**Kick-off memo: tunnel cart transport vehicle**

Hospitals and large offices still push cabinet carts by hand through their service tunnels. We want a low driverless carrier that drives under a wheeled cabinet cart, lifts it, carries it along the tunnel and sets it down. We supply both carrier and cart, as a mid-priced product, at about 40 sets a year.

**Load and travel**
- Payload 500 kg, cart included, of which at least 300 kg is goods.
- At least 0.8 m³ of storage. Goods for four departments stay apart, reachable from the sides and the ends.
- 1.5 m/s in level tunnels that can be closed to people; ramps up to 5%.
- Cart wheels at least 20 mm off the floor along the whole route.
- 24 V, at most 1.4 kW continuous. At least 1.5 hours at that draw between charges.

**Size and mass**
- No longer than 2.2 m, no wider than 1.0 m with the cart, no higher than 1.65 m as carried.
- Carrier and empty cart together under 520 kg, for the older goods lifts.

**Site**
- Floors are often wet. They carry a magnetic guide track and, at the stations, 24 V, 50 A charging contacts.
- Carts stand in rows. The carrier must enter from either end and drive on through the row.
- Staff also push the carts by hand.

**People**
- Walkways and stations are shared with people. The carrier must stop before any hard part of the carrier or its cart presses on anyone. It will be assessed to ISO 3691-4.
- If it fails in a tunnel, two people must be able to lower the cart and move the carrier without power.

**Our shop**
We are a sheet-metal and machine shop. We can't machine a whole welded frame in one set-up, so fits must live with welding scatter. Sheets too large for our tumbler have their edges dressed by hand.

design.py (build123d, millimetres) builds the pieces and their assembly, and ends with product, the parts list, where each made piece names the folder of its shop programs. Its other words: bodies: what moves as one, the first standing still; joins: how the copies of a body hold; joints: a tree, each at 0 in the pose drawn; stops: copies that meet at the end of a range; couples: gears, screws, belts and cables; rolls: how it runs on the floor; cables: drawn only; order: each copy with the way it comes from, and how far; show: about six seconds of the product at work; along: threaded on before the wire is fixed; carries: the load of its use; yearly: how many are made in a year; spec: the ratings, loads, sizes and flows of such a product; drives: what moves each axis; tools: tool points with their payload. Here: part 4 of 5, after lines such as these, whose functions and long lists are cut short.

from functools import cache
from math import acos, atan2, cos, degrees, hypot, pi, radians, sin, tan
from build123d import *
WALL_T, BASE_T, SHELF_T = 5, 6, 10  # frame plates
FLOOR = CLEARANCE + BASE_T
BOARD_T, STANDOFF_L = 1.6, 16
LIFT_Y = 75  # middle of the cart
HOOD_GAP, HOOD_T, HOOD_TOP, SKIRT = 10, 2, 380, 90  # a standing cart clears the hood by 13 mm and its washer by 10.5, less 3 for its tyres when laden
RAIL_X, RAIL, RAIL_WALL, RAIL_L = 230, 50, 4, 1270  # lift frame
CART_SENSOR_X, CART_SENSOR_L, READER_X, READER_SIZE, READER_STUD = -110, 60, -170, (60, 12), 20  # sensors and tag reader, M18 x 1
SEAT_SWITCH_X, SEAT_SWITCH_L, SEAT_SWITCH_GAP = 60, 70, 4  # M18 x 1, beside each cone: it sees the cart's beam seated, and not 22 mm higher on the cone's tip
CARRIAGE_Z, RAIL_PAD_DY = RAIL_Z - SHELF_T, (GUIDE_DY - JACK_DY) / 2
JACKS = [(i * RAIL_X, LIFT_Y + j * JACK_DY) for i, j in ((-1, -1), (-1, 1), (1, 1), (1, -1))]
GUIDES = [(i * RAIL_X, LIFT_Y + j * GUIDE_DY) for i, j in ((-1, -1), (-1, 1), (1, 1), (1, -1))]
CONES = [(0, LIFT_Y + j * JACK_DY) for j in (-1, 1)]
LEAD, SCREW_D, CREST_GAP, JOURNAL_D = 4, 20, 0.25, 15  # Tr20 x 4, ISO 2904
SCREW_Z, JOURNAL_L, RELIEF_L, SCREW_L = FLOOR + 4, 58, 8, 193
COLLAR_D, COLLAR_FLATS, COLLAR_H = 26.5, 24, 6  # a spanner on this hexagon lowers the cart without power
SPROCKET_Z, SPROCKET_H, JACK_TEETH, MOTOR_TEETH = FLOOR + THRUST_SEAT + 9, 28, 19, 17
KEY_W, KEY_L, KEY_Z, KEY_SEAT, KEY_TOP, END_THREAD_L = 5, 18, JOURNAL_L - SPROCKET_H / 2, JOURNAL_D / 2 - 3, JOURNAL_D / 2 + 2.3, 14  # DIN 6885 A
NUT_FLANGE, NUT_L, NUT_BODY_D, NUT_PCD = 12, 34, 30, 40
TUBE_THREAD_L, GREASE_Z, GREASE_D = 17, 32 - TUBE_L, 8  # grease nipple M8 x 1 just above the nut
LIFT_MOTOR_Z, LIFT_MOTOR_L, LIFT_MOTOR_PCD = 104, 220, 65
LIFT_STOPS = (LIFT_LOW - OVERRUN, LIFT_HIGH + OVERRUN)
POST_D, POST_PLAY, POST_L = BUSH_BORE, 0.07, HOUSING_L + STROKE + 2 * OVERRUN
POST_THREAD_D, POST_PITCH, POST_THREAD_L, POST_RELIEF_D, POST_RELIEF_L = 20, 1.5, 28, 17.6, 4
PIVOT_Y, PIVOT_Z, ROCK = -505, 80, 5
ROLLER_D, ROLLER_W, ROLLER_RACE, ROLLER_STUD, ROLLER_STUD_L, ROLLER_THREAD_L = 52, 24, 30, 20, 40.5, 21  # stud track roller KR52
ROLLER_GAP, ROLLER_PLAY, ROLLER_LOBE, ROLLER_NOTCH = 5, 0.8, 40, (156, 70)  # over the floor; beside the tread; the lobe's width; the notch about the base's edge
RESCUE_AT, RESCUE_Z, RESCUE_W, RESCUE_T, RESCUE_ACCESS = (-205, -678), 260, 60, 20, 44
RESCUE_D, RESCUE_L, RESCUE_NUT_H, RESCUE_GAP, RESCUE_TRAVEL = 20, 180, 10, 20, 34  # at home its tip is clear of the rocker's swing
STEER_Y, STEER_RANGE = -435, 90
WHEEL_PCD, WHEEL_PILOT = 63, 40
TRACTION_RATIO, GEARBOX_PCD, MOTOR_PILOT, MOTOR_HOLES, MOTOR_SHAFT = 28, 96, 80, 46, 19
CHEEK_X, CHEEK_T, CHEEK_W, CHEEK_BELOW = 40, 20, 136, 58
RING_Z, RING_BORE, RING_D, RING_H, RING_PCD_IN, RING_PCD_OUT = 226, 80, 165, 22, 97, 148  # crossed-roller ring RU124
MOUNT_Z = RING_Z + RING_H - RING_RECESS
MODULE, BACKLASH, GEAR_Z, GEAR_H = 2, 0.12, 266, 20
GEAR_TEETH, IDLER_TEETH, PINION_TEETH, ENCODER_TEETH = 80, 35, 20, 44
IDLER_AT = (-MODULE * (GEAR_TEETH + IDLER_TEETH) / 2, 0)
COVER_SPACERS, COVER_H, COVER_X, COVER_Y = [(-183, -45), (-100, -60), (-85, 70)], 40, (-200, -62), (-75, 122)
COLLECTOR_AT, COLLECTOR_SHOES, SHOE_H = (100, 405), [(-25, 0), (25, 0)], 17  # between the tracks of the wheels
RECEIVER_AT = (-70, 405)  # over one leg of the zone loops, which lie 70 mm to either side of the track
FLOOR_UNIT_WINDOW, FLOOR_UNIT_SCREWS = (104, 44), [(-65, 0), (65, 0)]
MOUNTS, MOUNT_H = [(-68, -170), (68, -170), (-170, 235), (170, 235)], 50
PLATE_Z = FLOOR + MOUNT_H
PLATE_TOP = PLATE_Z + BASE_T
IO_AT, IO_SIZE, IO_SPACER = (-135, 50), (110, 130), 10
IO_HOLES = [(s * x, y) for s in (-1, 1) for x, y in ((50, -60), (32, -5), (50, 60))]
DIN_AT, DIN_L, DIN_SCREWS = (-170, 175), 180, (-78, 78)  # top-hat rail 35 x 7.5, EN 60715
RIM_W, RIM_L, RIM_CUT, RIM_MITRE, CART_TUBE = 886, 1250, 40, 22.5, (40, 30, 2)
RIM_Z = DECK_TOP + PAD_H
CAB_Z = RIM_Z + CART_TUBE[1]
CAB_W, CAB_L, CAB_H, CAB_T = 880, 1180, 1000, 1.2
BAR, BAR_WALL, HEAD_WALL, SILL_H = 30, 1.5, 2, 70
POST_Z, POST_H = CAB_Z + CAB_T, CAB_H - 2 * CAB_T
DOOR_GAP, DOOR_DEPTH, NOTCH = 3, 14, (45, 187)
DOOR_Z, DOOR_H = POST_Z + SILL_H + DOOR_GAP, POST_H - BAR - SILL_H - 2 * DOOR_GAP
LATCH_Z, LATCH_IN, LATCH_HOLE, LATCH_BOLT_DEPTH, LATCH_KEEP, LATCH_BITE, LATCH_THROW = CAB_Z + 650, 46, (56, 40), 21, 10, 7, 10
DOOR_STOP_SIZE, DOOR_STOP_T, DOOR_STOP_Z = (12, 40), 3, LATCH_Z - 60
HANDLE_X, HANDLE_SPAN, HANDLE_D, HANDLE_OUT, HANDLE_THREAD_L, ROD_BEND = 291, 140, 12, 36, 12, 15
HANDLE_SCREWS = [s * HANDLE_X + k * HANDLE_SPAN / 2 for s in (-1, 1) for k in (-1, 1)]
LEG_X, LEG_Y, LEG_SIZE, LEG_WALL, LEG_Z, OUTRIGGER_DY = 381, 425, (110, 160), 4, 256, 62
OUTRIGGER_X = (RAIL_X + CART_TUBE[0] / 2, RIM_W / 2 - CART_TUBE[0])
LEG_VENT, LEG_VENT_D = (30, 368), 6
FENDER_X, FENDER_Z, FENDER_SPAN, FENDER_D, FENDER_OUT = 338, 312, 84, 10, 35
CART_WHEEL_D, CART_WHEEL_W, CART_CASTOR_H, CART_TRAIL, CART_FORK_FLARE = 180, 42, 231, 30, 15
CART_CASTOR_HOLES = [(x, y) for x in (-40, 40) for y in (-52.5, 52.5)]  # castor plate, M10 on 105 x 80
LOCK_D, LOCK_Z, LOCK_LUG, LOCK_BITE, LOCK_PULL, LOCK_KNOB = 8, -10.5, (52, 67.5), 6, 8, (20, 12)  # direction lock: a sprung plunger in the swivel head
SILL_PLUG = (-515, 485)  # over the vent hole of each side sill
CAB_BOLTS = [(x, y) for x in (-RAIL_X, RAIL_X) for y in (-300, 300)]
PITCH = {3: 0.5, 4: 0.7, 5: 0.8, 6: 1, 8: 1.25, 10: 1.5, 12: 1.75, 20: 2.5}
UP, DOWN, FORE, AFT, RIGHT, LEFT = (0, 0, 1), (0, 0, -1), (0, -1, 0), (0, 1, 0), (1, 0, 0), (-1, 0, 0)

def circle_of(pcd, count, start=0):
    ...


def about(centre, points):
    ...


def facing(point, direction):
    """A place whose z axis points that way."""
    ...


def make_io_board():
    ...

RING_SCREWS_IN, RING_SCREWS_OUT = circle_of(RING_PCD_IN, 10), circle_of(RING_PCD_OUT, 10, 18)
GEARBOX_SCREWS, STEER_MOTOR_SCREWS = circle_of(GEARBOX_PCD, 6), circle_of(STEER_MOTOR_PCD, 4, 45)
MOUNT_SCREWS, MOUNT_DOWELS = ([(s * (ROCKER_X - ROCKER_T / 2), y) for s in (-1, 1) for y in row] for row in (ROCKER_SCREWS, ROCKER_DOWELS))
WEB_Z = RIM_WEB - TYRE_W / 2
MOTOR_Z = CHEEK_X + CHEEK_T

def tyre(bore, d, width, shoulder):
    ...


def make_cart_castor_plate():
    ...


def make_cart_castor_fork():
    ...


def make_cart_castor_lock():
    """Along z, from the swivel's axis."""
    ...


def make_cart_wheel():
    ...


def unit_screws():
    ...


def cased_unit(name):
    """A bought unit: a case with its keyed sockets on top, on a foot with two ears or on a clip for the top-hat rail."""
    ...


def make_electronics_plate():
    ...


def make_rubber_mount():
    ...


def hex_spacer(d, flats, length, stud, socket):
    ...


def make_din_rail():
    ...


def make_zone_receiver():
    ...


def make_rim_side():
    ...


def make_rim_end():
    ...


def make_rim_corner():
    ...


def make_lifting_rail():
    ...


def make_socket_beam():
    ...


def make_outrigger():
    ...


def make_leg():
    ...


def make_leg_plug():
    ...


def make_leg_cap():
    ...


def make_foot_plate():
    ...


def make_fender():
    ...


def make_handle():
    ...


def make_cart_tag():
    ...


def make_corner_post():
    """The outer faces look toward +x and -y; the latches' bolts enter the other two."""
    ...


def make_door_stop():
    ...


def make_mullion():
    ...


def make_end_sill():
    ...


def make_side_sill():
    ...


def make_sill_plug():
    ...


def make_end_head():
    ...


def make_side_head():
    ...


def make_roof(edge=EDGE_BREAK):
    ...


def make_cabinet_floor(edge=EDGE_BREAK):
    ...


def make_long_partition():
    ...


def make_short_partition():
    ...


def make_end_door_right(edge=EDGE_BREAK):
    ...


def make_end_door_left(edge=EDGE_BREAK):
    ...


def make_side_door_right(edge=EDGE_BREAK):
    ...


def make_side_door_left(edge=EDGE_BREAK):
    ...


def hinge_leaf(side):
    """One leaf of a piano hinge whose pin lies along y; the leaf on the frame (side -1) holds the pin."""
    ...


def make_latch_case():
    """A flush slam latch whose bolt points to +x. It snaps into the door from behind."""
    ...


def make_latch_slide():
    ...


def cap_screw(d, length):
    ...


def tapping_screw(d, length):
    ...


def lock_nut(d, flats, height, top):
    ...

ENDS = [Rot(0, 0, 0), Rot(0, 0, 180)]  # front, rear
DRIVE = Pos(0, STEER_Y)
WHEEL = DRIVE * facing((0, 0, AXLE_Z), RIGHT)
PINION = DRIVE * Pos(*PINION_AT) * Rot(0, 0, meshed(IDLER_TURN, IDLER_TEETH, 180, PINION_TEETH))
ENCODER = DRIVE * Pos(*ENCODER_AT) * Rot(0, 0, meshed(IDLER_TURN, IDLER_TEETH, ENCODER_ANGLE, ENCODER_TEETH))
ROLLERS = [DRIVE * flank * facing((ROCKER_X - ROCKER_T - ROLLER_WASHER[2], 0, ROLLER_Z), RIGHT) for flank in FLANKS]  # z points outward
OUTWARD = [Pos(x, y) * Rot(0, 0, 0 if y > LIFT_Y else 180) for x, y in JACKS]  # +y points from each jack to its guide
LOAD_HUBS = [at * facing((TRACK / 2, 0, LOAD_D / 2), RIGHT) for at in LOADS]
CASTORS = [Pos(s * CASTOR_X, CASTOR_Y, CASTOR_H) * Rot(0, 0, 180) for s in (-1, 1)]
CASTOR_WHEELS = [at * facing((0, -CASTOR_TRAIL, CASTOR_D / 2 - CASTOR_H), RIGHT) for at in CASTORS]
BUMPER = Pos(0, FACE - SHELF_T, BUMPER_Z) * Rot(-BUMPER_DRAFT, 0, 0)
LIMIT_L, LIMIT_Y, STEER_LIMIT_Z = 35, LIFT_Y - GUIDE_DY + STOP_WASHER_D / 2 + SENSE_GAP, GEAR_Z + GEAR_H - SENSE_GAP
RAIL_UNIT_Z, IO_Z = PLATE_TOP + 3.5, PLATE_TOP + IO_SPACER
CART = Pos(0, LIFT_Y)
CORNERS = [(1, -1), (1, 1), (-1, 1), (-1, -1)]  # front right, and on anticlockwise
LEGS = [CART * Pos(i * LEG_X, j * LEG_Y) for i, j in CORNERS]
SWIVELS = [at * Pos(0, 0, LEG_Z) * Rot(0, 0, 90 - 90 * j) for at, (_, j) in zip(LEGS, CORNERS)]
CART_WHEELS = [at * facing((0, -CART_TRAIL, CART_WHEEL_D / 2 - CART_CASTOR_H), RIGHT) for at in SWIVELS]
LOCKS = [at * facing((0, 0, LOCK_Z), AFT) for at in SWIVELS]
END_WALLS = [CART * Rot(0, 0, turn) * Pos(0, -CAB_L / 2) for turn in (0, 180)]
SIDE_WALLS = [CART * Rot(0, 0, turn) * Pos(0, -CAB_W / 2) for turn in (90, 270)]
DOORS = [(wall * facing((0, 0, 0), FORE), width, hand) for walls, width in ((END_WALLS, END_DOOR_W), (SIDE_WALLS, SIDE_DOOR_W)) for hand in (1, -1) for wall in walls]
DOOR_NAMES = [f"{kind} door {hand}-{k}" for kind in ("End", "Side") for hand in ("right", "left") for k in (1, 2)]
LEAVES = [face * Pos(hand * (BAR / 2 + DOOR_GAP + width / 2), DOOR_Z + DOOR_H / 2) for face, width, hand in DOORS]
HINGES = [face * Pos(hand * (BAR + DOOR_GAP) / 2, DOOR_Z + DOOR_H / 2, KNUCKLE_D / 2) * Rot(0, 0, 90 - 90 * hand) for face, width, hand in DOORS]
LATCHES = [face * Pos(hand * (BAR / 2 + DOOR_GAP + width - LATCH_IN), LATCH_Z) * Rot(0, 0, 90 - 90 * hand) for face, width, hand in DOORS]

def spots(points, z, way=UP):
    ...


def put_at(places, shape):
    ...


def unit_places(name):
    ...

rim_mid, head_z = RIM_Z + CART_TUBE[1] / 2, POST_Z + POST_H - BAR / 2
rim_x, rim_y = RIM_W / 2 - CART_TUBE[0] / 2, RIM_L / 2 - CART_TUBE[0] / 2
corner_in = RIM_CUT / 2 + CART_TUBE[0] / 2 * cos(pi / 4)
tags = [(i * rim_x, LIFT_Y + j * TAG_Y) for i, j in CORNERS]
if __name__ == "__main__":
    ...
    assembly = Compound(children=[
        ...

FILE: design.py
        *put_at(spots(about(COLLECTOR_AT, FLOOR_UNIT_SCREWS), FLOOR + 4), cap_screw(5, 10)),  # Collector screw
        Pos(*RECEIVER_AT, FLOOR) * make_zone_receiver(),  # Zone receiver-1
        *put_at(spots(about(RECEIVER_AT, FLOOR_UNIT_SCREWS), FLOOR + 4), cap_screw(5, 10)),  # Receiver screw
        *put_at(spots(MOUNTS, FLOOR), make_rubber_mount()),  # Rubber mount
        Pos(0, 0, PLATE_Z) * make_electronics_plate(),  # Electronics plate-1
        *put_at(spots(MOUNTS, PLATE_TOP), cap_screw(6, 14)),  # Plate screw
        *put_at(unit_places("Traction controller"), cased_unit("Traction controller")),  # Traction controller
        *put_at(unit_places("Axis controller"), cased_unit("Axis controller")),  # Axis controller
        *put_at(unit_places("Contactor"), cased_unit("Contactor")),  # Contactor
        *put_at(unit_places("Fuse block"), cased_unit("Fuse block")),  # Fuse block
        *put_at(unit_places("Branch fuse"), cased_unit("Branch fuse")),  # Branch fuse
        *put_at(unit_places("Precharge resistor"), cased_unit("Precharge resistor")),  # Precharge resistor
        *put_at(unit_places("Return bar"), cased_unit("Return bar")),  # Return bar
        *put_at(unit_places("Computer"), cased_unit("Computer")),  # Computer
        *put_at(unit_places("Sounder"), cased_unit("Sounder")),  # Sounder
        *put_at(spots(unit_screws(), PLATE_TOP + 4), cap_screw(4, 10)),  # Unit screw
        Pos(*DIN_AT, PLATE_TOP) * make_din_rail(),  # Hat rail-1
        *put_at([Pos(DIN_AT[0] + x, DIN_AT[1], PLATE_TOP + 1) for x in DIN_SCREWS], cap_screw(4, 8)),  # Hat rail screw
        *put_at(unit_places("Safety relay"), cased_unit("Safety relay")),  # Safety relay
        *put_at(unit_places("Converter"), cased_unit("Converter")),  # Converter
        *put_at(spots(about(IO_AT, IO_HOLES), PLATE_TOP), hex_spacer(3, 5.5, IO_SPACER, 5, 7)),  # Board spacer
        Pos(*IO_AT, IO_Z) * make_io_board(),  # IO board-1
        *put_at(spots(about(IO_AT, IO_HOLES), IO_Z + BOARD_T), cap_screw(3, 6)),  # Board screw

        *put_at([CART * Rot(0, 0, turn) * Pos(0, -rim_x, rim_mid) for turn in (90, 270)], make_rim_side()),  # Rim side
        *put_at([CART * end * Pos(0, -rim_y, rim_mid) for end in ENDS], make_rim_end()),  # Rim end
        *put_at([CART * Pos(i * (RIM_W / 2 - corner_in), j * (RIM_L / 2 - corner_in), rim_mid) * Rot(0, 0, 45 + 90 * k) for k, (i, j) in enumerate(CORNERS)], make_rim_corner()),  # Rim corner
        *put_at([CART * Pos(s * RAIL_X, 0, rim_mid) * Rot(0, 0, 90) for s in (1, -1)], make_lifting_rail()),  # Lifting rail
        *put_at(spots(CONES, RIM_Z), make_socket_beam()),  # Socket beam
        *put_at([CART * Pos(i * sum(OUTRIGGER_X) / 2, j * LEG_Y + s * OUTRIGGER_DY, rim_mid) for i, j in CORNERS for s in (-1, 1)], make_outrigger()),  # Outrigger
        *put_at([at * Pos(0, 0, LEG_Z + SHELF_T) * Rot(0, 0, 90 - 90 * i) for at, (i, _) in zip(LEGS, CORNERS)], make_leg()),  # Leg
        *put_at([at * Pos(0, 0, LEG_Z) for at in LEGS], make_foot_plate()),  # Foot plate
        *put_at([at * Pos(0, 0, RIM_Z - LEG_WALL) for at in LEGS], make_leg_cap()),  # Leg cap
        *put_at([at * facing((i * LEG_VENT[0], s * LEG_SIZE[1] / 2, LEG_VENT[1]), (0, s, 0)) for s in (-1, 1) for at, (i, _) in zip(LEGS, CORNERS)], make_leg_plug()),  # Leg plug
        *put_at([CART * facing((i * FENDER_X, j * (LEG_Y + LEG_SIZE[1] / 2), FENDER_Z), (0, j, 0)) * Rot(0, 0, 90) for i, j in CORNERS], make_fender()),  # Fender

        *put_at(SWIVELS, make_cart_castor_plate()),  # Cart castor plate
        *put_at(LOCKS, make_cart_castor_lock()),  # Cart castor lock
        *put_at(SWIVELS, make_cart_castor_fork()),  # Cart castor fork
        *put_at(CART_WHEELS, make_cart_wheel()),  # Cart wheel
        *put_at(CART_WHEELS, tyre(132, CART_WHEEL_D, CART_WHEEL_W, 12)),  # Cart tyre
        *put_at([at * spot for at in LEGS for spot in spots(CART_CASTOR_HOLES, LEG_Z - 5, DOWN)], cap_screw(10, 16)),  # Cart castor screw
        *put_at(spots(tags, RIM_Z), make_cart_tag()),  # Cart tag
        *put_at(spots(tags, RIM_Z - 12, DOWN), tapping_screw(4.2, 16)),  # Tag screw
        *put_at([CART * Pos(i * (CAB_W - BAR) / 2, j * (CAB_L - BAR) / 2, POST_Z) * Rot(0, 0, 90 * k) for k, (i, j) in enumerate(CORNERS)], make_corner_post()),  # Corner post
        *put_at([at * Pos(0, BAR / 2, POST_Z + SILL_H / 2) for at in END_WALLS], make_end_sill()),  # End sill
        *put_at([at * Pos(0, BAR / 2, POST_Z + SILL_H / 2) for at in SIDE_WALLS], make_side_sill()),  # Side sill
        *put_at([at * facing((SILL_PLUG[0], 0, SILL_PLUG[1]), FORE) for at in SIDE_WALLS], make_sill_plug()),  # Sill plug
        *put_at([at * Pos(0, BAR / 2, head_z) for at in END_WALLS], make_end_head()),  # End head
        *put_at([at * Pos(0, BAR / 2, head_z) for at in SIDE_WALLS], make_side_head()),  # Side head
        *put_at([at * Pos(0, BAR / 2, DOOR_Z + DOOR_H / 2) * Rot(0, 90, 0) for at in END_WALLS + SIDE_WALLS], make_mullion()),  # Mullion
        *put_at([at * Pos(LATCH_IN + DOOR_GAP, hand * (DOOR_STOP_Z - LATCH_Z), -DOOR_DEPTH - DOOR_STOP_T) for at, (_, _, hand) in zip(LATCHES, DOORS)], make_door_stop()),  # Door stop
        CART * Pos(0, 0, CAB_Z) * make_cabinet_floor(),  # Cabinet floor-1
        CART * facing((0, 0, POST_Z), RIGHT) * make_long_partition(),  # Long partition-1
        *put_at([CART * facing((s * (CAB_W / 2 - BAR + CAB_T / 2) / 2, 0, POST_Z), FORE) for s in (1, -1)], make_short_partition()),  # Short partition
        CART * Pos(0, 0, POST_Z + POST_H) * make_roof(),  # Roof-1
        *put_at([CART * at for at in spots(CAB_BOLTS, POST_Z)], cap_screw(8, 16)),  # Cabinet bolt
        *put_at([CART * at for at in spots(CAB_BOLTS, CAB_Z - CART_TUBE[2], DOWN)], lock_nut(8, 13, 6.8, 9.2)),  # Cabinet nut
        *put_at([at * facing((s * HANDLE_X, 0, head_z), FORE) for at in END_WALLS for s in (-1, 1)], make_handle()),  # Handle
        *put_at([at * facing((x, HEAD_WALL, head_z), AFT) for at in END_WALLS for x in HANDLE_SCREWS], cap_screw(5, 12)),  # Handle screw
        *put_at(LEAVES[0:2], make_end_door_right()),  # End door right
        *put_at(LEAVES[2:4], make_end_door_left()),  # End door left
        *put_at(LEAVES[4:6], make_side_door_right()),  # Side door right
        *put_at(LEAVES[6:8], make_side_door_left()),  # Side door left
        *put_at(HINGES, hinge_leaf(-1)),  # Frame leaf
        *put_at(HINGES, hinge_leaf(1)),  # Door leaf
        *put_at(LATCHES, make_latch_case()),  # Latch case
        *put_at(LATCHES, make_latch_slide()),  # Latch slide
    ])


# ================================================================ Pieces

STEEL, STAINLESS, SHEET, TURNING = "mild steel S235", "stainless steel 304", "steel DC01", "free-cutting steel 11SMnPb30"
FRAME_PAINT, BRUSHED, ZINC, RED, BLACK = "#59626b paint", "stainless steel", "zinc steel", "#f2431a paint", "#26272b paint"
MADE = [
    (STEEL, FRAME_PAINT, ["Base plate", "Side member", "Bumper beam", "End bar", "Bulkhead", "Guide shelf", "Rocker cheek", "Castor shelf", "Fork plate", "Rescue lug", "Rail pad", "Lift rail", "Lift cross tube"]),
    (STAINLESS, BRUSHED, ["Front panel", "Rear panel", "Side skin", "Hatch skin", "Service hatch", "Belly plate", "Key plate", "Hood", "Hood washer", "Deck", "Deck pad", "Battery tray", "Battery strap", "Sensor bracket",
                          "Pivot pin", "Rim side", "Rim end", "Rim corner", "Lifting rail", "Socket beam", "Outrigger", "Fender", "Handle"]),
    (STEEL, ZINC, ["Axle keeper", "Stop washer", "Mount plate", "Stop arm", "Wheel bracket", "Motor bracket", "Gear cover", "Gland bracket", "Wheel cover", "Hood carrier", "Rescue beam"]),
    (TURNING, ZINC, ["Guide housing", "Pivot housing", "Jack housing", "Nut tube", "Inner spacer", "Side spacer", "Stop post"]),
    ("steel C45", "blackened steel", ["Load hub", "Load axle", "Drive rim", "Steering disc", "Steering gear", "Idler", "Idler pin", "Pinion", "Lift screw"]),
    ("alloy steel 42CrMo4", "chrome", ["Guide post"]),
    ("alloy steel 42CrMo4", "nickel", ["Centring cone"]),
    ("phosphor bronze", "bronze", ["Lift nut"]),
    ("acetal (POM)", "white plastic", ["Encoder gear"]),
    ("aluminium 5052-H32", "#d9d7d6 paint", ["Control plate"]),
    ("aluminium 6061-T6", "aluminium", ["Electronics plate"]),
    ("acrylic", "clear", ["Notice plate"]),
    ("rubber EPDM", "#3a3c40 rubber", ["Corner guard"]),
    ("foam", "#232326 plastic", ["Bumper", "Bumper sole"]),
    ("FR4", "green plastic", ["Indicator board", "IO board"]),
    (STEEL, BLACK, ["Bumper plate"]),
    (STAINLESS, BLACK, ["Leg", "Leg cap", "Foot plate"]),
    (STEEL, RED, ["Corner post", "End sill", "Side sill", "End head", "Side head", "Mullion", "Door stop"]),
    (SHEET, RED, ["Cabinet floor", "Long partition", "Short partition", "Roof", "End door right", "End door left", "Side door right", "Side door left"]),
]
STANDARD = {
    "ISO7380 M5x8": ["Panel screw", "Skin screw", "Hatch screw", "Belly screw"], "ISO7380 M4x12": ["Socket screw", "Key plate screw"],
    "ISO10642 M6x12": ["Hood screw"], "ISO10642 M6x30": ["Pad screw"], "ISO4026 M4x10": ["Set screw"], "TAPPING 4.2x16": ["Tag screw"],
    "ISO4762 M3x6": ["Indicator screw", "Board screw"], "ISO4762 M4x8": ["Junction screw", "Monitor screw", "Hat rail screw"], "ISO4762 M4x10": ["Unit screw"],
    "ISO4762 M5x8": ["Carrier screw", "Wheel cover screw", "Sensor bracket screw"], "ISO4762 M5x10": ["Sensor screw", "Collector screw", "Receiver screw", "Cover screw"],
    "ISO4762 M5x12": ["Arm screw", "Handle screw", "Gland bracket screw"], "ISO4762 M5x20": ["Nut screw"],
    "ISO4762 M5x25": ["Steering motor screw", "Ring screw"], "ISO4762 M5x50": ["Gear screw"], "ISO4762 M6x10": ["Strap screw"], "ISO4762 M6x12": ["End screw", "Tension screw"],
    "ISO4762 M6x14": ["Keeper screw", "Jack screw", "Plate screw", "Pivot housing screw"], "ISO4762 M6x16": ["Lift motor screw"], "ISO4762 M6x25": ["Gearbox screw"],
    "ISO4762 M8x16": ["Bumper screw", "Cabinet bolt", "Castor screw"], "ISO4762 M8x20": ["Housing screw", "Bracket screw"], "ISO4762 M8x25": ["Motor screw", "Rim screw"],
    "ISO4762 M8x30": ["Mount screw", "Beam screw"], "ISO4762 M8x45": ["Idler screw", "Stop screw"], "ISO4762 M10x16": ["Cart castor screw"], "ISO4762 M10x20": ["Pivot screw", "Cone screw"], "ISO4762 M10x30": ["Rail screw"],
    f"ISO4017 M{RESCUE_D}x{RESCUE_L}": ["Rescue screw"], f"ISO4035 M{RESCUE_D}": ["Rescue nut"], "ISO7089 M6": ["Tension washer"], "ISO7089 M10": ["Rail washer"],
    "ISO10511 M4": ["Socket nut", "Key plate nut"], "ISO7040 M8": ["Cabinet nut"], "ISO4035 M12x1": ["Aerial nut", "Encoder nut", "Switch nut"],
    "ISO4035 M20x1.5": ["Post nut", "Roller nut"], "ISO2338 6x20": ["Bracket dowel", "Tube dowel", "Mount dowel"], f"STANDOFF M3x{STANDOFF_L}": ["Standoff"],
    "BEARING 6205": ["Wheel bearing outer", "Wheel bearing inner"], "BEARING 6002": ["Jack bearing outer", "Jack bearing inner"],
}


def threads(male, d, z0, z1, points=((0, 0),), pitch=None):
    return [{"male": male, "d": d, "pitch": pitch or PITCH[d], "from": [x, y, z0], "to": [x, y, z1]} for x, y in points]


def bought(what, material, **parts):
    """The parts of one bought unit, each as (finish, grams) or (finish, grams, threads)."""
    return {name.replace("_", " "): {"bought": what, "material": material, "finish": part[0], "grams": part[1], **({"threads": part[2]} if part[2:] else {})} for name, part in parts.items()}


BARREL = threads(True, 22, 0, -24, pitch=1.5)
pieces = {name: {"folder": name.lower().replace(" ", "_"), "material": material, "finish": finish} for material, finish, names in MADE for name in names}
pieces |= {name: {"bought": what} for what, names in STANDARD.items() for name in names}
pieces["Guide post"]["threads"] = threads(True, POST_THREAD_D, -POST_L - POST_RELIEF_L, -POST_L - POST_THREAD_L, pitch=POST_PITCH)
pieces["Lift screw"]["threads"] = threads(True, SCREW_D, JOURNAL_L + COLLAR_H + RELIEF_L, SCREW_L, pitch=LEAD)
pieces["Lift nut"]["threads"] = threads(False, SCREW_D, 0, NUT_L, pitch=LEAD)
pieces["Lift cross tube"]["threads"] = threads(False, 18, -RAIL / 2, RAIL_WALL - RAIL / 2, [(CART_SENSOR_X, 0), (SEAT_SWITCH_X, 0)], pitch=1)
for name in ("Panel screw", "Skin screw", "Hatch screw", "Belly screw", "Socket screw", "Key plate screw", "Hood screw", "Sensor screw", "Sensor bracket screw", "Pad screw", "Tag screw", "Cabinet bolt", "Cabinet nut", "Handle screw"):
    pieces[name] |= {"material": STAINLESS, "finish": BRUSHED}
for unit in [
    bought("emergency stop button 22 mm, 40 mm mushroom, 24 V 6 A", "PA6", Stop_collar=("#f0dc3c plastic", 30, BARREL), Stop_button=("#e8402c plastic", 20)),
    bought("contact block with mounting collar, 2 NC, 24 V 6 A", "PA6", Contact_block=("black plastic", 45, threads(False, 22, 0, -26, pitch=1.5))),
    bought("LED signal lamp 22 mm 24 V 0.5 W", "PC", Lamp_bezel=("white plastic", 18, BARREL), Lamp_lens=("chrome", 6)),
    bought("key selector switch 22 mm, three positions, two channels, 24 V 3 A", "PA6", Selector=("black plastic", 45, BARREL), Selector_key=("chrome", 20)),
    bought("main key switch 22 mm 24 V 10 A", "zinc", Key_switch=("chrome", 60, BARREL)),
    bought("illuminated start switch 22 mm 24 V 3 A", "PC", Start_switch=("#22b04c plastic", 25, BARREL)),
    bought("ring nut M22x1.5", "PA6", Ring_nut=("black plastic", 3, threads(False, 22, 0, -7, pitch=1.5))),
    bought("whip aerial 433 MHz", "TPU", Aerial=("black plastic", 45, threads(True, 12, 0, -16, pitch=1))),
    bought("panel socket 10-pole with sprung, hinged cover, 24 V 10 A", "aluminium A380", Pendant_socket=("#b9bcbd paint", 110)),
    bought("panel lens 6 mm, green", "PC", Green_lens=("#2fbf5a plastic", 0.3)),
    bought("panel lens 6 mm, red", "PC", Red_lens=("#7a1622 plastic", 0.3)),
    bought("passive distribution box, 12 keyed sockets, 24 V 4 A", "PBT-GF30", Junction_box=("#e0b020 plastic", 220)),
    bought("safety monitor for an 8k2 contact strip, self-testing, 2 NC, 24 V 1 A", "PA6", Strip_monitor=("#f2c500 plastic", 60)),
    bought("safety contact strip 14 mm, sealed, closed circuit with an 8k2 end resistor, 24 V", "rubber EPDM", Contact_strip=("black rubber", 70)),
    bought("weld pin ISO 13918 UT 6x12", STAINLESS, Hood_pin=(BRUSHED, 3)),
    bought("snap bush 8 mm", "PA6", Lead_bush=("black plastic", 0.3)),
    bought("hole plug 22 mm", "LDPE", Skin_plug=("black plastic", 1)),
    bought("grease nipple DIN 71412 A M8x1", STEEL, Grease_nipple=(ZINC, 5, threads(True, GREASE_D, 0, -5.5, pitch=1))),
    bought("shim rings DIN 988 25x35, 0.1 to 1 mm", "spring steel", Shim=("steel", 4)),
    bought("cable gland M20x1.5 for cables of 6 to 12 mm", "PA6", Gland=("grey plastic", 11, threads(True, 20, 0, -9, pitch=1.5))),
    bought("lock nut M20x1.5 for cable glands", "PA6", Gland_nut=("grey plastic", 2, threads(False, 20, 0, 6, pitch=1.5))),
    bought("hexagon weld nut DIN 929 M6", STEEL, Weld_nut=(FRAME_PAINT, 3, threads(False, 6, 0, 5))),
    bought("ribbed plug for square tube 50x50x4", "LDPE", Rail_plug=("black plastic", 14)),
    bought("hole plug 6 mm", "LDPE", Leg_plug=("#c8c8c8 plastic", 0.3)),
    bought("hole plug 6 mm for thin walls", "LDPE", Sill_plug=("#f08a66 plastic", 0.3)),
    bought("press-on tyre 150x50, polyurethane on a steel band", "structural steel S355", Load_band=("steel", 610), Load_tyre=("#a8642c plastic", 290)),
    bought("press-on tyre 200x70, polyurethane on a steel band", "structural steel S355", Drive_band=("steel", 1130), Drive_tyre=("#a8642c plastic", 780)),
    bought("swivel castor 100 mm with plate and ball bearings, 300 kg at 4 km/h, 240 kg at 6 km/h", STEEL, Castor_plate=(ZINC, 340), Castor_fork=(ZINC, 600), Castor_wheel=("#a8642c plastic", 420)),
    bought("swivel castor 180 mm with plate, sprung direction lock and wheel brake, 250 kg", STEEL, Cart_castor_plate=(ZINC, 550), Cart_castor_fork=(ZINC, 1400), Cart_castor_lock=("chrome", 40),
           Cart_wheel=("#c3c7cb plastic", 500), Cart_tyre=("#d0d1cd rubber", 550)),
    bought("stud track roller KR52, sealed", "bearing steel 100Cr6", Roller_stud=("steel", 220, threads(True, ROLLER_STUD, ROLLER_STUD_L - ROLLER_THREAD_L, ROLLER_STUD_L, pitch=1.5)), Roller_tread=("steel", 250)),
    bought("thick washer DIN 7989 22x37x8", STEEL, Roller_washer=(ZINC, 44)),
    bought("self-aligning plain bearing 25x42x20, dry-running polymer", "PA6-GF30", Dry_bearing=("#3d4046 plastic", 25)),
    bought("plain bush 20x26x20, ISO 2795", "sintered bronze", Idler_bush=("bronze", 29)),
    bought("large washer ISO 7093 M8", STEEL, Idler_washer=(ZINC, 6)),
    bought("hardened thick washer DIN 6340 M10", STEEL, Pivot_washer=(ZINC, 16)),
    bought("thick washer DIN 7349 6.4x17x3", STEEL, End_washer=(ZINC, 5)),
    bought("parallel key DIN 6885 A 5x5x18", "steel C45", Key=("steel", 3)),
    bought("parallel key DIN 6885 A 6x6x25", "steel C45", Motor_key=("steel", 7)),
    bought("thrust ball bearing 51102", "bearing steel 100Cr6", Thrust_seat=("steel", 14), Thrust_washer=("steel", 9)),
    bought("sealed crossed roller bearing RU124, 80x165x22", "bearing steel 100Cr6", Slewing_ring_outer=("steel", 1500), Slewing_ring_inner=("steel", 1100)),
    bought("planetary wheel gearbox 28:1, 200 Nm, with 8 kN output bearing and lip seal", "steel C45", Gearbox_case=("#3c4148 paint", 2700, threads(False, 6, CHEEK_X, CHEEK_X - 15, GEARBOX_SCREWS)),
           Gearbox_flange=("steel", 1200, threads(False, 8, WEB_Z, WEB_Z + 16, circle_of(WHEEL_PCD, 6))), Gearbox_sun=("steel", 160)),
    bought("brushless motor 24 V 1000 W 4000 rpm with Hall sensors, encoder and 5 Nm spring-applied brake", "aluminium A380", Traction_stator=("#23262b paint", 3600), Traction_rotor=("steel", 1900),
           Traction_brake=(ZINC, 1000), Traction_encoder=("black plastic", 120)),
    bought("planetary gear motor 24 V 100 W 75:1", "steel C45", Steering_motor=("#23262b paint", 2600, threads(False, 5, 0, -14, STEER_MOTOR_SCREWS)),
           Steering_motor_shaft=("steel", 170, threads(False, 6, GEAR_Z + GEAR_H - MOUNT_Z, GEAR_Z + GEAR_H - MOUNT_Z - END_THREAD_L))),
    bought("planetary gear motor 24 V 250 W 20:1 with encoder and brake with hand release", "steel C45", Lift_motor=("#23262b paint", 4800, threads(False, 6, 0, -14, circle_of(LIFT_MOTOR_PCD, 4, 45))),
           Lift_motor_shaft=("steel", 150, threads(False, 6, LIFT_MOTOR_Z - SPROCKET_Z, LIFT_MOTOR_Z - SPROCKET_Z - END_THREAD_L))),
    bought("absolute encoder 36 mm, 24 V 1 W", "aluminium 6061-T6", Steering_encoder=("aluminium", 110, threads(True, 12, 0, 22, pitch=1)), Encoder_shaft=("steel", 11)),
    bought("rubber buffer sleeve 22x32 for a 16 mm post", "rubber NR", Buffer=("black rubber", 7)),
    bought("inductive proximity switch M12x1, 2 mm range, 24 V", "brass C360", Limit_switch=("nickel", 20, threads(True, 12, 0, -LIMIT_L, pitch=1))),
    bought("fail-safe inductive switch M12x1, 2 mm range, two channels, 24 V", "brass C360", Rescue_switch=("nickel", 20, threads(True, 12, 0, -LIMIT_L, pitch=1))),
    bought("inductive proximity switch M18x1, flush, 8 mm range on all metals, 24 V", "brass C360", Seat_switch=("nickel", 60, threads(True, 18, 0, -SEAT_SWITCH_L, pitch=1))),
    bought("laser diffuse sensor M18x1, background suppressed at 72 mm, 24 V", "brass C360", Cart_sensor=("nickel", 55, threads(True, 18, 0, -CART_SENSOR_L, pitch=1))),
    bought("UHF tag reader for mounting on metal, 0.5 m range, 24 V 3 W", "PBT-GF30", Tag_reader=("black plastic", 70, threads(True, 18, 0, -READER_STUD, pitch=1))),
    bought("lock nut M18x1 for sensors", "brass C360", Sensor_nut=("nickel", 8, threads(False, 18, 0, 4, pitch=1))),
    bought("sprocket 06B-1, 19 teeth, bore 15 with keyway", "steel C45", Jack_sprocket=("blackened steel", 340)),
    bought("sprocket 06B-1, 17 teeth, bore 15 with keyway", "steel C45", Motor_sprocket=("blackened steel", 260)),
    bought("roller chain 06B-1, 236 links with the connecting link, ISO 606", "steel C45", Chain=("blackened steel", 930)),  # 2.25 m at 0.41 kg/m
    bought("LiFePO4 battery pack 24 V 100 Ah with protection circuit and thermistor", "ABS V0", Battery=("#2c4f86 plastic", 28000)),
    bought("magnetic guidance sensor 24 V 2 W", "aluminium 6063-T6", Floor_sensor=("#1f5fa8 paint", 300)),
    bought("fail-safe receiver for floor loops, two coils and two channels, two tones, 24 V 2 W", "PA6", Zone_receiver=("#f2c500 plastic", 300)),
    bought("sprung charging collector, 2 poles, 24 V 50 A, with blocking diode", "PA6", Collector=("black plastic", 300), Collector_shoe=("copper", 140)),
    bought("rubber mount 40x50, M6 stud and M6 socket", "rubber NR", Rubber_mount=("black rubber", 110, threads(True, 6, 0, -BASE_T) + threads(False, 6, MOUNT_H, MOUNT_H - 10))),
    bought("brushless motor controller 24 V 150 A with brake output and safe torque off", "aluminium A380", Traction_controller=("#30343a paint", 1200)),
    bought("brushless motor controller 24 V 30 A", "aluminium A380", Axis_controller=("#30343a paint", 400)),
    bought("contactor 24 V 150 A with mirror contact", "PBT-GF30 V0", Contactor=("black plastic", 450)),
    bought("fuse block 24 V with 125 A, 60 A and 10 A fuses", "PBT-GF30 V0", Fuse_block=("#b3261e plastic", 250)),
    bought("covered fuse holder 24 V with a 30 A fuse", "PBT-GF30 V0", Branch_fuse=("#b3261e plastic", 60)),
    bought("battery isolator switch 24 V 150 A with mounting collar", "PBT-GF30 V0", Isolator=("#b3261e plastic", 280, threads(False, 22, 0, -26, pitch=1.5))),
    bought("lockable rotary handle 22 mm", "PA6", Isolator_knob=("#b3261e plastic", 40, BARREL)),
    bought("precharge resistor 10 ohm 50 W with thermal fuse, 24 V", "aluminium 6063-T6", Precharge_resistor=("aluminium", 70)),
    bought("covered return bar 150 A", "PBT-GF30 V0", Return_bar=("black plastic", 220)),
    bought("vehicle computer with radio modem, 24 V 15 W", "aluminium 6063-T6", Computer=("aluminium", 950)),
    bought("sounder 24 V 1 W", "ABS", Sounder=("black plastic", 70)),
    bought("two-channel safety relay with monitored reset, contactor feedback and a speed monitor with three limits, 24 V 6 W, for 35 mm rail", "PA6 V0", Safety_relay=("#f2c500 plastic", 560)),
    bought("isolated DC converter 24 V to 24 V, 120 W, with enable input, for 35 mm rail", "aluminium 5052-H32", Converter=("#9aa0a6 paint", 520)),
    bought("top-hat rail 35x7.5, EN 60715", "galvanised steel DX51D", Hat_rail=(ZINC, 60)),
    bought("hexagon spacer M3x10, male and female", "brass C360", Board_spacer=("brass", 2, threads(True, 3, 0, -5) + threads(False, 3, IO_SPACER, IO_SPACER - 7))),
    bought("hexagon spacer M5x40, male and female", STEEL, Cover_spacer=(ZINC, 17, threads(True, 5, 0, -8) + threads(False, 5, COVER_H, COVER_H - 11))),
    bought("passive UHF identity tag in a block", "PA6", Cart_tag=("white plastic", 26)),
    bought("piano hinge 880 mm, weld-on", SHEET, Frame_leaf=(RED, 210), Door_leaf=(RED, 190)),
    bought("flush slam latch, snap-in, with spring", "zinc", Latch_case=("chrome", 45), Latch_slide=("#8d8f92 plastic", 25)),
]:
    pieces |= unit
for name, material in (("Cart wheel", "PA6"), ("Cart tyre", "rubber NR"), ("Castor wheel", "TPU"), ("Load tyre", "TPU"), ("Drive tyre", "TPU"),
                       ("Collector shoe", "copper"), ("Traction rotor", "steel C45"), ("Traction brake", "steel C45"), ("Encoder shaft", STAINLESS),
                       ("Selector key", "brass C360"), ("Latch slide", "acetal (POM)"), ("Traction encoder", "PBT-GF30")):
    pieces[name]["material"] = material


# ================================================================ Bodies, joints and joins

def nth(name, *numbers):
    return [f"{name}-{k}" for k in numbers]


def every(name, count, start=1):
    return nth(name, *range(start, start + count))


def first(*names):
    return [f"{name}-1" for name in names]


def point(place):
    return [round(v, 3) for v in place.position]


def axis(place, direction):
    return [round(v, 6) for v in (place * Pos(direction)).position - place.position]


def hinge(name, on, at, way, **more):
    return {"name": name, "type": "hinge", "on": on, "moves": name, "at": list(at), "axis": list(way), **more}


def slide(name, on, at, way, **more):
    return hinge(name, on, at, way, **more) | {"type": "slide"}


def joined(how, *pairs):
    return [[a, b, how] for a, b in pairs]


SIDES = ("left", "right")
CART_FIXED = {"Rim side": 2, "Rim end": 2, "Rim corner": 4, "Lifting rail": 2, "Socket beam": 2, "Outrigger": 8, "Leg": 4, "Leg cap": 4, "Foot plate": 4, "Leg plug": 8, "Fender": 4, "Cart castor plate": 4,
              "Cart castor screw": 16, "Cart tag": 4, "Tag screw": 4, "Corner post": 4, "End sill": 2, "Side sill": 2, "Sill plug": 2, "End head": 2, "Side head": 2, "Mullion": 4, "Door stop": 8, "Cabinet floor": 1,
              "Long partition": 1, "Short partition": 2, "Roof": 1, "Cabinet bolt": 4, "Cabinet nut": 4, "Handle": 4, "Handle screw": 8, "Frame leaf": 8}
bodies = {
    "frame": first("Base plate"),
    "rocker": [*first("Mount plate", "Slewing ring outer", "Idler pin", "Idler washer", "Idler screw", "Steering motor", "Steering encoder", "Encoder nut", "Gear cover", "Gland bracket"),
               *every("Ring screw", len(RING_SCREWS_OUT)), *every("Mount screw", len(MOUNT_SCREWS)), *every("Mount dowel", len(MOUNT_DOWELS)), *every("Castor screw", 8),
               *every("Steering motor screw", 4), *every("Cover spacer", 3), *every("Cover screw", 3), *nth("Shim", 5, 6),
               *[c for name in ("Rocker cheek", "Castor shelf", "Castor plate", "Pivot pin", "Pivot washer", "Pivot screw", "Stop post", "Stop screw", "Buffer", "Limit switch", "Switch nut",
                                "Gland bracket screw", "Gland", "Gland nut", "Roller stud", "Roller washer", "Roller nut") for c in every(name, 2)]],
    **{f"{side} roller": nth("Roller tread", k) for k, side in enumerate(SIDES, 1)},
    "rescue": ["Rescue screw-1", *every("Rescue nut", 2), "Stop washer-5"],
    "steering": [*first("Slewing ring inner", "Steering disc", "Steering gear", "Stop arm", "Wheel bracket", "Gearbox case", "Traction stator", "Traction brake", "Traction encoder"),
                 *every("Gear screw", len(RING_SCREWS_IN)), *every("Arm screw", 2), *every("Bracket dowel", 2), *every("Bracket screw", 4), *every("Gearbox screw", 6), *every("Motor screw", 4)],
    "traction": [*first("Drive rim", "Drive band", "Drive tyre", "Gearbox flange"), *every("Rim screw", 6)],
    "traction rotor": first("Traction rotor", "Motor key", "Gearbox sun"),
    "idler": first("Idler", "Idler bush"),
    "pinion": [*first("Pinion", "Steering motor shaft"), "Key-6", "End washer-6", "End screw-6"],
    "encoder": first("Encoder gear", "Encoder shaft", "Set screw"),
    "lift": [*first("Deck", "Tag reader"), *nth("Corner guard", 2, 3), *every("Sensor nut", 5), *every("Rail washer", 8), *every("Rail screw", 8), *every("Post nut", 8), *every("Nut screw", 16),
             *[c for name in ("Lift rail", "Lift cross tube", "Centring cone", "Cone screw", "Cart sensor", "Seat switch") for c in every(name, 2)],
             *[c for name in ("Rail pad", "Rail plug", "Weld nut", "Lift nut", "Nut tube", "Grease nipple", "Tube dowel", "Deck pad", "Pad screw", "Guide post", "Stop washer") for c in every(name, 4)]],
    **{f"screw {k}": [f"{name}-{k}" for name in ("Lift screw", "Jack sprocket", "Key", "End washer", "End screw", "Jack bearing inner", "Thrust washer")] for k in range(1, 5)},
    "lift motor": ["Lift motor shaft-1", "Motor sprocket-1", "Key-5", "End washer-5", "End screw-5"],
    **{f"{side} load wheel": [f"Load hub-{k}", f"Load band-{k}", f"Load tyre-{k}", *nth("Wheel bearing outer", 2 * k - 1, 2 * k)] for k, side in enumerate(SIDES, 1)},
    **{f"{side} castor": nth("Castor fork", k) for k, side in enumerate(SIDES, 1)},
    **{f"{side} castor wheel": nth("Castor wheel", k) for k, side in enumerate(SIDES, 1)},
    "cart": [c for name, count in CART_FIXED.items() for c in every(name, count)],
    **{f"cart lock {k}": nth("Cart castor lock", k) for k in range(1, 5)},
    **{f"cart swivel {k}": nth("Cart castor fork", k) for k in range(1, 5)},
    **{f"cart wheel {k}": [f"Cart wheel-{k}", f"Cart tyre-{k}"] for k in range(1, 5)},
    **{f"door {k}": [name, f"Door leaf-{k}", f"Latch case-{k}"] for k, name in enumerate(DOOR_NAMES, 1)},
    **{f"latch {k}": nth("Latch slide", k) for k in range(1, 9)},
}
joints = [
    hinge("rocker", "frame", (0, PIVOT_Y, PIVOT_Z), RIGHT, range=[-ROCK, ROCK]),
    *[hinge(f"{side} roller", "rocker", point(at * Pos(0, 0, -ROLLER_PLAY - ROLLER_W / 2)), RIGHT) for side, at in zip(SIDES, ROLLERS)],
    hinge("rescue", "frame", (*RESCUE_AT, RESCUE_Z + RESCUE_T / 2), DOWN, range=[0, 360 * RESCUE_TRAVEL / PITCH[RESCUE_D]], pitch=PITCH[RESCUE_D], after={"rocker": ROCK}) | {"type": "screw"},
    hinge("steering", "rocker", (0, STEER_Y, RING_Z + RING_H / 2), UP, range=[-STEER_RANGE, STEER_RANGE]),
    hinge("traction", "steering", point(WHEEL), RIGHT),
    hinge("traction rotor", "steering", point(WHEEL * Pos(0, 0, MOTOR_Z)), RIGHT),
    hinge("idler", "rocker", point(DRIVE * Pos(*IDLER_AT, GEAR_Z + GEAR_H / 2)), UP),
    hinge("pinion", "rocker", point(PINION * Pos(0, 0, MOUNT_Z)), UP),
    hinge("encoder", "rocker", point(ENCODER * Pos(0, 0, MOUNT_Z)), UP),
    slide("lift", "frame", (0, LIFT_Y, CARRIAGE_Z), UP, range=list(LIFT_STOPS)),
    *[hinge(f"screw {k}", "frame", (*at, SCREW_Z + 4), UP) for k, at in enumerate(JACKS, 1)],
    hinge("lift motor", "frame", (0, LIFT_Y, LIFT_MOTOR_Z), UP),
    *[hinge(f"{side} load wheel", "frame", point(at), RIGHT) for side, at in zip(SIDES, LOAD_HUBS)],
    *[hinge(f"{side} castor", "rocker", point(at), UP) for side, at in zip(SIDES, CASTORS)],
    *[hinge(f"{side} castor wheel", f"{side} castor", point(at), RIGHT) for side, at in zip(SIDES, CASTOR_WHEELS)],
    slide("cart", "lift", (0, LIFT_Y, RIM_Z), UP, range=[0, HOOD_TOP], loose=True),
    # A cart is parked and carried with its castors locked along it, the wheels 70 mm clear of the carrier's flanks; they are unlocked only to steer it by hand, off the carrier
    *[slide(f"cart lock {k}", "cart", point(at * Pos(0, 0, LOCK_LUG[1])), axis(at, UP), range=[0, LOCK_PULL]) for k, at in enumerate(LOCKS, 1)],
    *[hinge(f"cart swivel {k}", "cart", point(at * Pos(0, 0, LEG_Z)), UP, after={"cart": HOOD_TOP, f"cart lock {k}": LOCK_PULL}) for k, at in enumerate(LEGS, 1)],
    *[hinge(f"cart wheel {k}", f"cart swivel {k}", point(at), RIGHT) for k, at in enumerate(CART_WHEELS, 1)],
    *[hinge(f"door {k}", "cart", point(at), axis(at, FORE), range=[0, 180], after={f"latch {k}": LATCH_THROW}) for k, at in enumerate(HINGES, 1)],
    *[slide(f"latch {k}", f"door {k}", point(at), axis(at, LEFT), range=[0, LATCH_THROW]) for k, at in enumerate(LATCHES, 1)],
]
couples = [
    {"follows": "traction rotor", "drive": "traction", "ratio": TRACTION_RATIO, "between": ["Gearbox sun-1", "Gearbox flange-1"], "unit": True},
    {"follows": "idler", "drive": "steering", "ratio": -GEAR_TEETH / IDLER_TEETH, "between": ["Idler-1", "Steering gear-1"]},
    {"follows": "pinion", "drive": "idler", "ratio": -IDLER_TEETH / PINION_TEETH, "between": ["Pinion-1", "Idler-1"]},
    {"follows": "encoder", "drive": "idler", "ratio": -IDLER_TEETH / ENCODER_TEETH, "between": ["Encoder gear-1", "Idler-1"]},
    *[{"follows": f"screw {k}", "drive": "lift", "ratio": -360 / LEAD, "between": [f"Lift screw-{k}", f"Lift nut-{k}"]} for k in range(1, 5)],
    *[{"follows": f"screw {k}", "drive": "screw 1", "between": [f"Jack sprocket-{k}", "Jack sprocket-1"], "belt": "Chain-1", "ratio": 1} for k in range(2, 5)],
    {"follows": "lift motor", "drive": "screw 1", "between": ["Motor sprocket-1", "Jack sprocket-1"], "belt": "Chain-1", "crossed": True, "ratio": -JACK_TEETH / MOTOR_TEETH},
]
side_of = lambda x: f"Side member-{1 + (x > 0)}"
cart_end = lambda j: 1 + (j > 0)
cart_side = lambda i: 1 + (i < 0)
joins = [
    # The frame and the lift frame are MAG welded, the stainless pieces and the cabinet TIG welded; hinges, partitions, roof and floor are stitch welded.
    # Screws in the drive unit, in shaft ends, under the lift nuts and in the castor plates, and the rollers' nuts, go in with thread locker, which has no join here
    *joined("weld", *[("Base plate-1", c) for name, count in (("Side member", 2), ("Bulkhead", 2), ("Fork plate", 4)) for c in every(name, count)], ("Base plate-1", "Bumper beam-2"),
            *[(a, b) for a in every("Side member", 2) for name in ("Bumper beam", "End bar", "Bulkhead") for b in every(name, 2)],
            *[(f"Guide shelf-{k}", other) for k, (x, y) in enumerate(GUIDES, 1) for other in (side_of(x), f"Bulkhead-{1 + (y > 0)}")],
            *zip(every("Rescue lug", 2), every("Side member", 2)), *zip(every("Castor shelf", 2), every("Rocker cheek", 2)),
            *[(a, b) for a in every("Lift rail", 2) for b in every("Lift cross tube", 2)],
            *[(f"Rail pad-{k}", f"Lift rail-{1 + (x > 0)}") for k, (x, _) in enumerate(JACKS, 1)],
            *zip(every("Weld nut", 4), nth("Lift rail", 1, 1, 2, 2)), *[("Hood-1", c) for c in every("Hood pin", 2)]),

    *joined("weld", *[(f"Rim corner-{k}", other) for k, (i, j) in enumerate(CORNERS, 1) for other in (f"Rim side-{cart_side(i)}", f"Rim end-{cart_end(j)}")],
            *[(a, b) for a in every("Lifting rail", 2) for b in every("Rim end", 2) + every("Socket beam", 2)],
            *[(o, other) for k, (i, _) in enumerate(CORNERS, 1) for o in nth("Outrigger", 2 * k - 1, 2 * k) for other in (f"Rim side-{cart_side(i)}", f"Lifting rail-{cart_side(i)}", f"Leg-{k}")],
            *[(f"Leg-{k}", other) for k, (i, _) in enumerate(CORNERS, 1) for other in (f"Rim side-{cart_side(i)}", f"Leg cap-{k}", f"Foot plate-{k}", f"Fender-{k}")],
            *[(f"Corner post-{k}", other) for k, (i, j) in enumerate(CORNERS, 1) for bar in ("sill", "head") for other in (f"End {bar}-{cart_end(j)}", f"Side {bar}-{cart_side(i)}")],
            *[(f"Mullion-{k + shift}", f"{wall} {bar}-{k}") for wall, shift in (("End", 0), ("Side", 2)) for k in (1, 2) for bar in ("sill", "head")],
            *[(sheet, f"{wall} {bar}-{k}") for sheet, bar in (("Cabinet floor-1", "sill"), ("Roof-1", "head")) for wall in ("End", "Side") for k in (1, 2)],
            *[("Long partition-1", c) for c in nth("Mullion", 1, 2) + every("Short partition", 2)], ("Short partition-1", "Mullion-3"), ("Short partition-2", "Mullion-4"),
            *[(c, "Cabinet floor-1") for c in first("Long partition") + every("Short partition", 2)], *zip(every("Door stop", 8), nth("Corner post", 1, 3, 4, 2, 2, 4, 1, 3)),
            *zip(every("Frame leaf", 8), nth("Mullion", 1, 2, 1, 2, 3, 4, 3, 4)), *zip(every("Door leaf", 8), DOOR_NAMES)),
    *joined("glue", *[(f"{name}-{k}", f"Bumper-{k}") for name in ("Bumper plate", "Contact strip", "Bumper sole") for k in (1, 2)], ("Notice plate-1", "Hood-1"),
            *zip(every("Corner guard", 4), first("Hood", "Deck", "Deck", "Hood"))),
    *joined("press", *[(c, "Front panel-1") for c in every("Standoff", 4)], *zip(every("Rail plug", 4), nth("Lift rail", 1, 2, 1, 2)),
            *zip(every("Load band", 2), every("Load hub", 2)), ("Drive band-1", "Drive rim-1"), *zip(every("Buffer", 2), every("Stop post", 2)), ("Idler bush-1", "Idler-1"),
            *zip(every("Wheel bearing outer", 4), nth("Load hub", 1, 1, 2, 2)), *zip(every("Dry bearing", 6), every("Guide housing", 4) + every("Pivot housing", 2)),
            *zip(every("Jack bearing inner", 4), every("Lift screw", 4)),
            *[(c, "Steering disc-1") for c in every("Bracket dowel", 2)], *zip(every("Tube dowel", 4), every("Nut tube", 4)), *zip(every("Mount dowel", 4), nth("Rocker cheek", 1, 1, 2, 2))),
    *joined("press", *zip(every("Cart tyre", 4), every("Cart wheel", 4))),  # they come vulcanised onto their wheels
    *joined("snap", *zip(every("Latch case", 8), DOOR_NAMES), ("Safety relay-1", "Hat rail-1"), ("Converter-1", "Hat rail-1"),
            *[(c, "Front panel-1") for c in every("Green lens", 4) + every("Red lens", 3) + first("Lead bush")], ("Lead bush-2", "Rear panel-1"), ("Skin plug-1", "Side skin-1"),
            *zip(every("Leg plug", 8), 2 * every("Leg", 4)), *zip(every("Sill plug", 2), every("Side sill", 2))),
]


# ================================================================ Order of assembly

def put(copies, way=None, travel=40, *further, **more):
    """`further`: more moves of its way out, as (direction, length)."""
    step = {"put": [copies] if isinstance(copies, str) else copies, **more}
    if further:
        return step | {"path": [[length * c for c in direction] for direction, length in ((way, travel), *further)]}
    return step | {"from": list(way), "travel": travel} if way else step


def built(name, way, travel, *steps):
    """A group that is built aside and then put in."""
    return [{"group": name, "steps": list(steps)}, put("@" + name, way, travel)]


def opposite(way):
    return tuple(-v for v in way)


def end_steps(k):
    """The panel of one end with its devices, and its bumper."""
    out, two = (FORE, AFT)[k - 1], (2 * k - 1, 2 * k)
    inward, left, right = opposite(out), *((LEFT, RIGHT) if k == 1 else (RIGHT, LEFT))
    controls = [put("Isolator knob-1", out), put("Isolator-1", inward)] if k == 2 else [
        put(every("Standoff", 4), out), put(first("Control plate", "Key plate"), out), put(first("Selector", "Selector key"), out), put(first("Key switch", "Start switch", "Aerial", "Pendant socket"), out),
        put(every("Ring nut", 3, 5) + first("Aerial nut"), inward), put(every("Socket screw", 2) + every("Key plate screw", 2), out), put(every("Socket nut", 2) + every("Key plate nut", 2), inward),
        put(every("Green lens", 4) + every("Red lens", 3), out),
        put("Indicator board-1", inward), put(every("Indicator screw", 4), inward)]
    return [
        put([f"Junction box-{k}", f"Strip monitor-{k}"], inward, 30), put(nth("Junction screw", *two) + nth("Monitor screw", *two), inward, 50, (UP, 300)),
        *built(f"panel {k}", out, 80, put(("Front panel-1", "Rear panel-1")[k - 1]), *controls,
               *[put([f"{a}-{n}", f"{b}-{n}"], out) for a, b in (("Stop collar", "Stop button"), ("Lamp bezel", "Lamp lens")) for n in two],
               put(nth("Contact block", *two) + nth("Ring nut", *two), inward)),
        put(every("Panel screw", 3, 6 * k - 5), left, 20), put(every("Panel screw", 3, 6 * k - 2), right, 20), put(f"Lead bush-{k}", inward, 60, (UP, 300)),
        *built(f"bumper {k}", out, 40, put(f"Bumper-{k}"), *[put(f"{name}-{k}", axis(ENDS[k - 1] * BUMPER, DOWN)) for name in ("Contact strip", "Bumper sole")],
               put(f"Bumper plate-{k}", inward)),
        put(every("Bumper screw", 4, 4 * k - 3), inward, (150, 60)[k - 1], (UP, 300)),
    ]


def load_wheel_steps(k):
    outward = (LEFT, RIGHT)[k - 1]
    inward = opposite(outward)
    bearing = lambda n: [f"Wheel bearing outer-{n}", f"Wheel bearing inner-{n}"]
    return [
        *built(f"load wheel {k}", UP, 330, put(f"Load hub-{k}"), put([f"Load band-{k}", f"Load tyre-{k}"], outward, 60), put(bearing(2 * k), outward, 25), put(f"Inner spacer-{k}", inward, 50), put(bearing(2 * k - 1), inward, 25)),
        put(nth("Side spacer", 2 * k - 1, 2 * k), UP, 100), put(nth("Shim", 2 * k - 1, 2 * k), UP, 100), put(f"Load axle-{k}", inward, 90), put(f"Axle keeper-{k}", UP), put(nth("Keeper screw", 2 * k - 1, 2 * k), inward, 20),
        put(f"Wheel cover-{k}", UP, 300), put(nth("Wheel cover screw", 2 * k - 1, 2 * k), UP, 20),
    ]


def jack_steps(k):
    return built(
        f"jack {k}", UP, 320, put(f"Lift screw-{k}"), put(f"Key-{k}", RIGHT, 15), put(f"Jack sprocket-{k}", DOWN, 65), put([f"Thrust washer-{k}", f"Thrust seat-{k}"], DOWN),
        put(f"Jack housing-{k}", DOWN, 40), put([f"Jack bearing outer-{k}", f"Jack bearing inner-{k}"], DOWN, 25),
        put(f"End washer-{k}", DOWN, 20), put(f"End screw-{k}", DOWN, 25),
        *built(f"nut {k}", UP, 110, put(f"Nut tube-{k}"), put(f"Lift nut-{k}", DOWN), put(every("Nut screw", 4, 4 * k - 3), DOWN), put(f"Tube dowel-{k}", UP, 25),
               put(f"Grease nipple-{k}", axis(OUTWARD[k - 1], FORE), 15)))


def cheek_steps(k):
    castor, inward = [f"Castor {name}-{k}" for name in ("plate", "fork", "wheel")], (RIGHT, LEFT)[k - 1]
    return built(f"cheek {k}", DOWN, 40, put(f"Rocker cheek-{k}"), put(f"Castor shelf-{k}", inward), put(nth("Mount dowel", 2 * k - 1, 2 * k), UP),
                 put(castor, DOWN), put(every("Castor screw", 2, 4 * k - 3), DOWN, 30, (RIGHT, 100)), put(every("Castor screw", 2, 4 * k - 1), DOWN, 30, (LEFT, 100)),
                 *built(f"roller {k}", inward, 45, put([f"Roller stud-{k}", f"Roller tread-{k}"]), put(f"Roller washer-{k}", opposite(inward), 45)), put(f"Roller nut-{k}", opposite(inward), 25))


def door_steps(k):
    # The door is welded on and coated with the cabinet, and its latch is then snapped in with the door open;
    # here the latch goes in first, its bolt is set into the post, and the hinge is swung onto the mullion
    latch = LATCHES[k - 1]
    swing = {"at": point(latch * Pos(LATCH_IN + DOOR_GAP, 0, -LATCH_BOLT_DEPTH)), "axis": axis(latch, AFT), "angle": 4}
    return [
        {"group": f"door {k}", "steps": [put(DOOR_NAMES[k - 1]), put([f"Frame leaf-{k}", f"Door leaf-{k}"], axis(latch, LEFT)), put([f"Latch case-{k}", f"Latch slide-{k}"], axis(latch, DOWN))]},
        put(f"@door {k}", axis(latch, LEFT), LATCH_THROW, (axis(latch, UP), 50), turn=swing),
    ]


frame_steps = [
    put("Base plate-1"), put(every("Bulkhead", 2) + every("Fork plate", 4), UP, 100), put("Side member-1", LEFT), put("Side member-2", RIGHT),
    put(first("Bumper beam", "End bar"), FORE), put(nth("Bumper beam", 2) + nth("End bar", 2), AFT), put(every("Guide shelf", 4) + every("Rescue lug", 2), UP, 120),
]
drive_steps = built(
    "rocker", UP, 350, put("Mount plate-1"), put(first("Slewing ring outer", "Slewing ring inner"), DOWN), put(every("Ring screw", len(RING_SCREWS_OUT)), DOWN),
    *built("fork", DOWN, 40, put("Steering disc-1"), put(every("Bracket dowel", 2), DOWN), put("Wheel bracket-1", DOWN), put(every("Bracket screw", 4), UP),
           put(first("Gearbox case", "Gearbox flange", "Gearbox sun"), LEFT), put(every("Gearbox screw", 6), RIGHT),
           *built("traction motor", RIGHT, 60, put(first("Traction stator", "Traction rotor", "Traction brake", "Traction encoder")), put("Motor key-1", AFT, 15)), put(every("Motor screw", 4), RIGHT),
           *built("drive wheel", LEFT, 90, put("Drive rim-1"), put(first("Drive band", "Drive tyre"), LEFT, 80)), put(every("Rim screw", 6), LEFT)),
    put("Steering gear-1", UP, 50), put(every("Gear screw", len(RING_SCREWS_IN)), UP, 80), put("Stop arm-1", UP), put(every("Arm screw", 2), UP),
    put(first("Steering motor", "Steering motor shaft"), DOWN, 60), put(every("Steering motor screw", 4), UP), put("Key-6", axis(PINION, RIGHT), 12), put("Pinion-1", UP), put("End washer-6", UP), put("End screw-6", UP),
    put("Idler pin-1", UP), *built("idler", UP, 40, put("Idler-1"), put("Idler bush-1", UP)), put("Idler washer-1", UP), put("Idler screw-1", UP, 60),
    put(first("Steering encoder", "Encoder shaft"), DOWN, 60), put("Encoder nut-1", UP), *built("encoder gear", UP, 40, put("Encoder gear-1"), put("Set screw-1", axis(ENCODER, RIGHT), 15)),
    put(every("Limit switch", 2), UP, 60), put(every("Switch nut", 2), UP), put(every("Stop post", 2), UP), put(every("Stop screw", 2), UP, 60), put(every("Buffer", 2), UP, 50),
    put(every("Cover spacer", 3), UP), put("Gear cover-1", UP), put(every("Cover screw", 3), UP),
    put("Gland bracket-1", RIGHT, 100), put(every("Gland bracket screw", 2), DOWN, 20), put(every("Gland", 2), FORE), put(every("Gland nut", 2), AFT),
    *cheek_steps(1), *cheek_steps(2), put(every("Mount screw", len(MOUNT_SCREWS)), UP))
rocker_steps = [
    *[step for k, inward in ((1, RIGHT), (2, LEFT)) for step in (
        *built(f"pivot {k}", inward, 40, put(f"Pivot housing-{k}"), put(f"Dry bearing-{4 + k}", inward)), put(every("Pivot housing screw", 4, 4 * k - 3), inward, 30))],
    *drive_steps, put(nth("Shim", 5, 6), UP, 300),
    *[step for k, inward in ((1, RIGHT), (2, LEFT)) for step in (
        put(f"Pivot pin-{k}", opposite(inward), 50), *[put(f"Pivot {name}-{k}", inward, 145, (DOWN, 90)) for name in ("washer", "screw")])],
    *built("rescue jack", UP, 200, put("Rescue beam-1"), put("Rescue screw-1", UP, 130), *[put(copy, DOWN, 110) for copy in ("Rescue nut-1", "Stop washer-5", "Rescue nut-2")],
           put("Rescue switch-1", UP), put("Switch nut-5", UP, 15)),
    put(every("Beam screw", 4), UP, 80),
]
lift_steps = [
    *[step for k in range(1, 5) for step in jack_steps(k)], put(every("Jack screw", 16), UP, 20),
    *built("lift motor", UP, 300, put("Motor bracket-1"), put(first("Lift motor", "Lift motor shaft"), UP, 50), put(every("Lift motor screw", 4), DOWN, 25), put("Key-5", RIGHT, 12),
           put("Motor sprocket-1", DOWN, 35), put("End washer-5", DOWN, 15), put("End screw-5", DOWN, 20)),
    put("Chain-1", in_place="wound"), put(every("Tension washer", 4), UP, 20), put(every("Tension screw", 4), UP, 20),
    put(every("Limit switch", 2, 3), FORE, 50, (RIGHT, 120), (UP, 300)), put(every("Switch nut", 2, 3), FORE, 35, (RIGHT, 120), (UP, 300)),
]
# The guides are built onto the lift frame on the bench, and come and go with it: each post hangs on its screw, and each housing on its post's stop washer
lift_frame_steps = built(
    "lift frame", UP, 200, put("Lift rail-1"), put(every("Lift cross tube", 2), RIGHT), put("Lift rail-2", RIGHT), put(every("Rail pad", 4), DOWN),
    put(nth("Weld nut", 1, 3), FORE, 50), put(nth("Weld nut", 2, 4), AFT, 50), put(every("Rail plug", 2), FORE), put(every("Rail plug", 2, 3), AFT),
    put(every("Centring cone", 2), UP), put(every("Cone screw", 2), DOWN, 80), put(every("Cart sensor", 2) + every("Seat switch", 2), UP, 80), put(every("Sensor nut", 4), DOWN),
    put(every("Guide post", 4), DOWN), put(every("Rail washer", 4, 5), UP, 80), put(every("Rail screw", 4, 5), UP, 80),
    *[step for k in range(1, 5) for step in built(f"guide {k}", DOWN, 100, put(f"Guide housing-{k}"), put(f"Dry bearing-{k}", UP))],
    put(every("Stop washer", 4), DOWN), put(every("Post nut", 4), DOWN), put(every("Post nut", 4, 5), DOWN))
sensor_steps = [step for k, inward in ((1, AFT), (2, FORE)) for step in (
    put(f"Sensor bracket-{k}", DOWN, 45), put(nth("Sensor bracket screw", 2 * k - 1, 2 * k), inward, 80, (UP, 300)),
    *[put(copies, UP, 20, (inward, 60), (UP, 300)) for copies in (f"Floor sensor-{k}", nth("Sensor screw", 2 * k - 1, 2 * k))])]
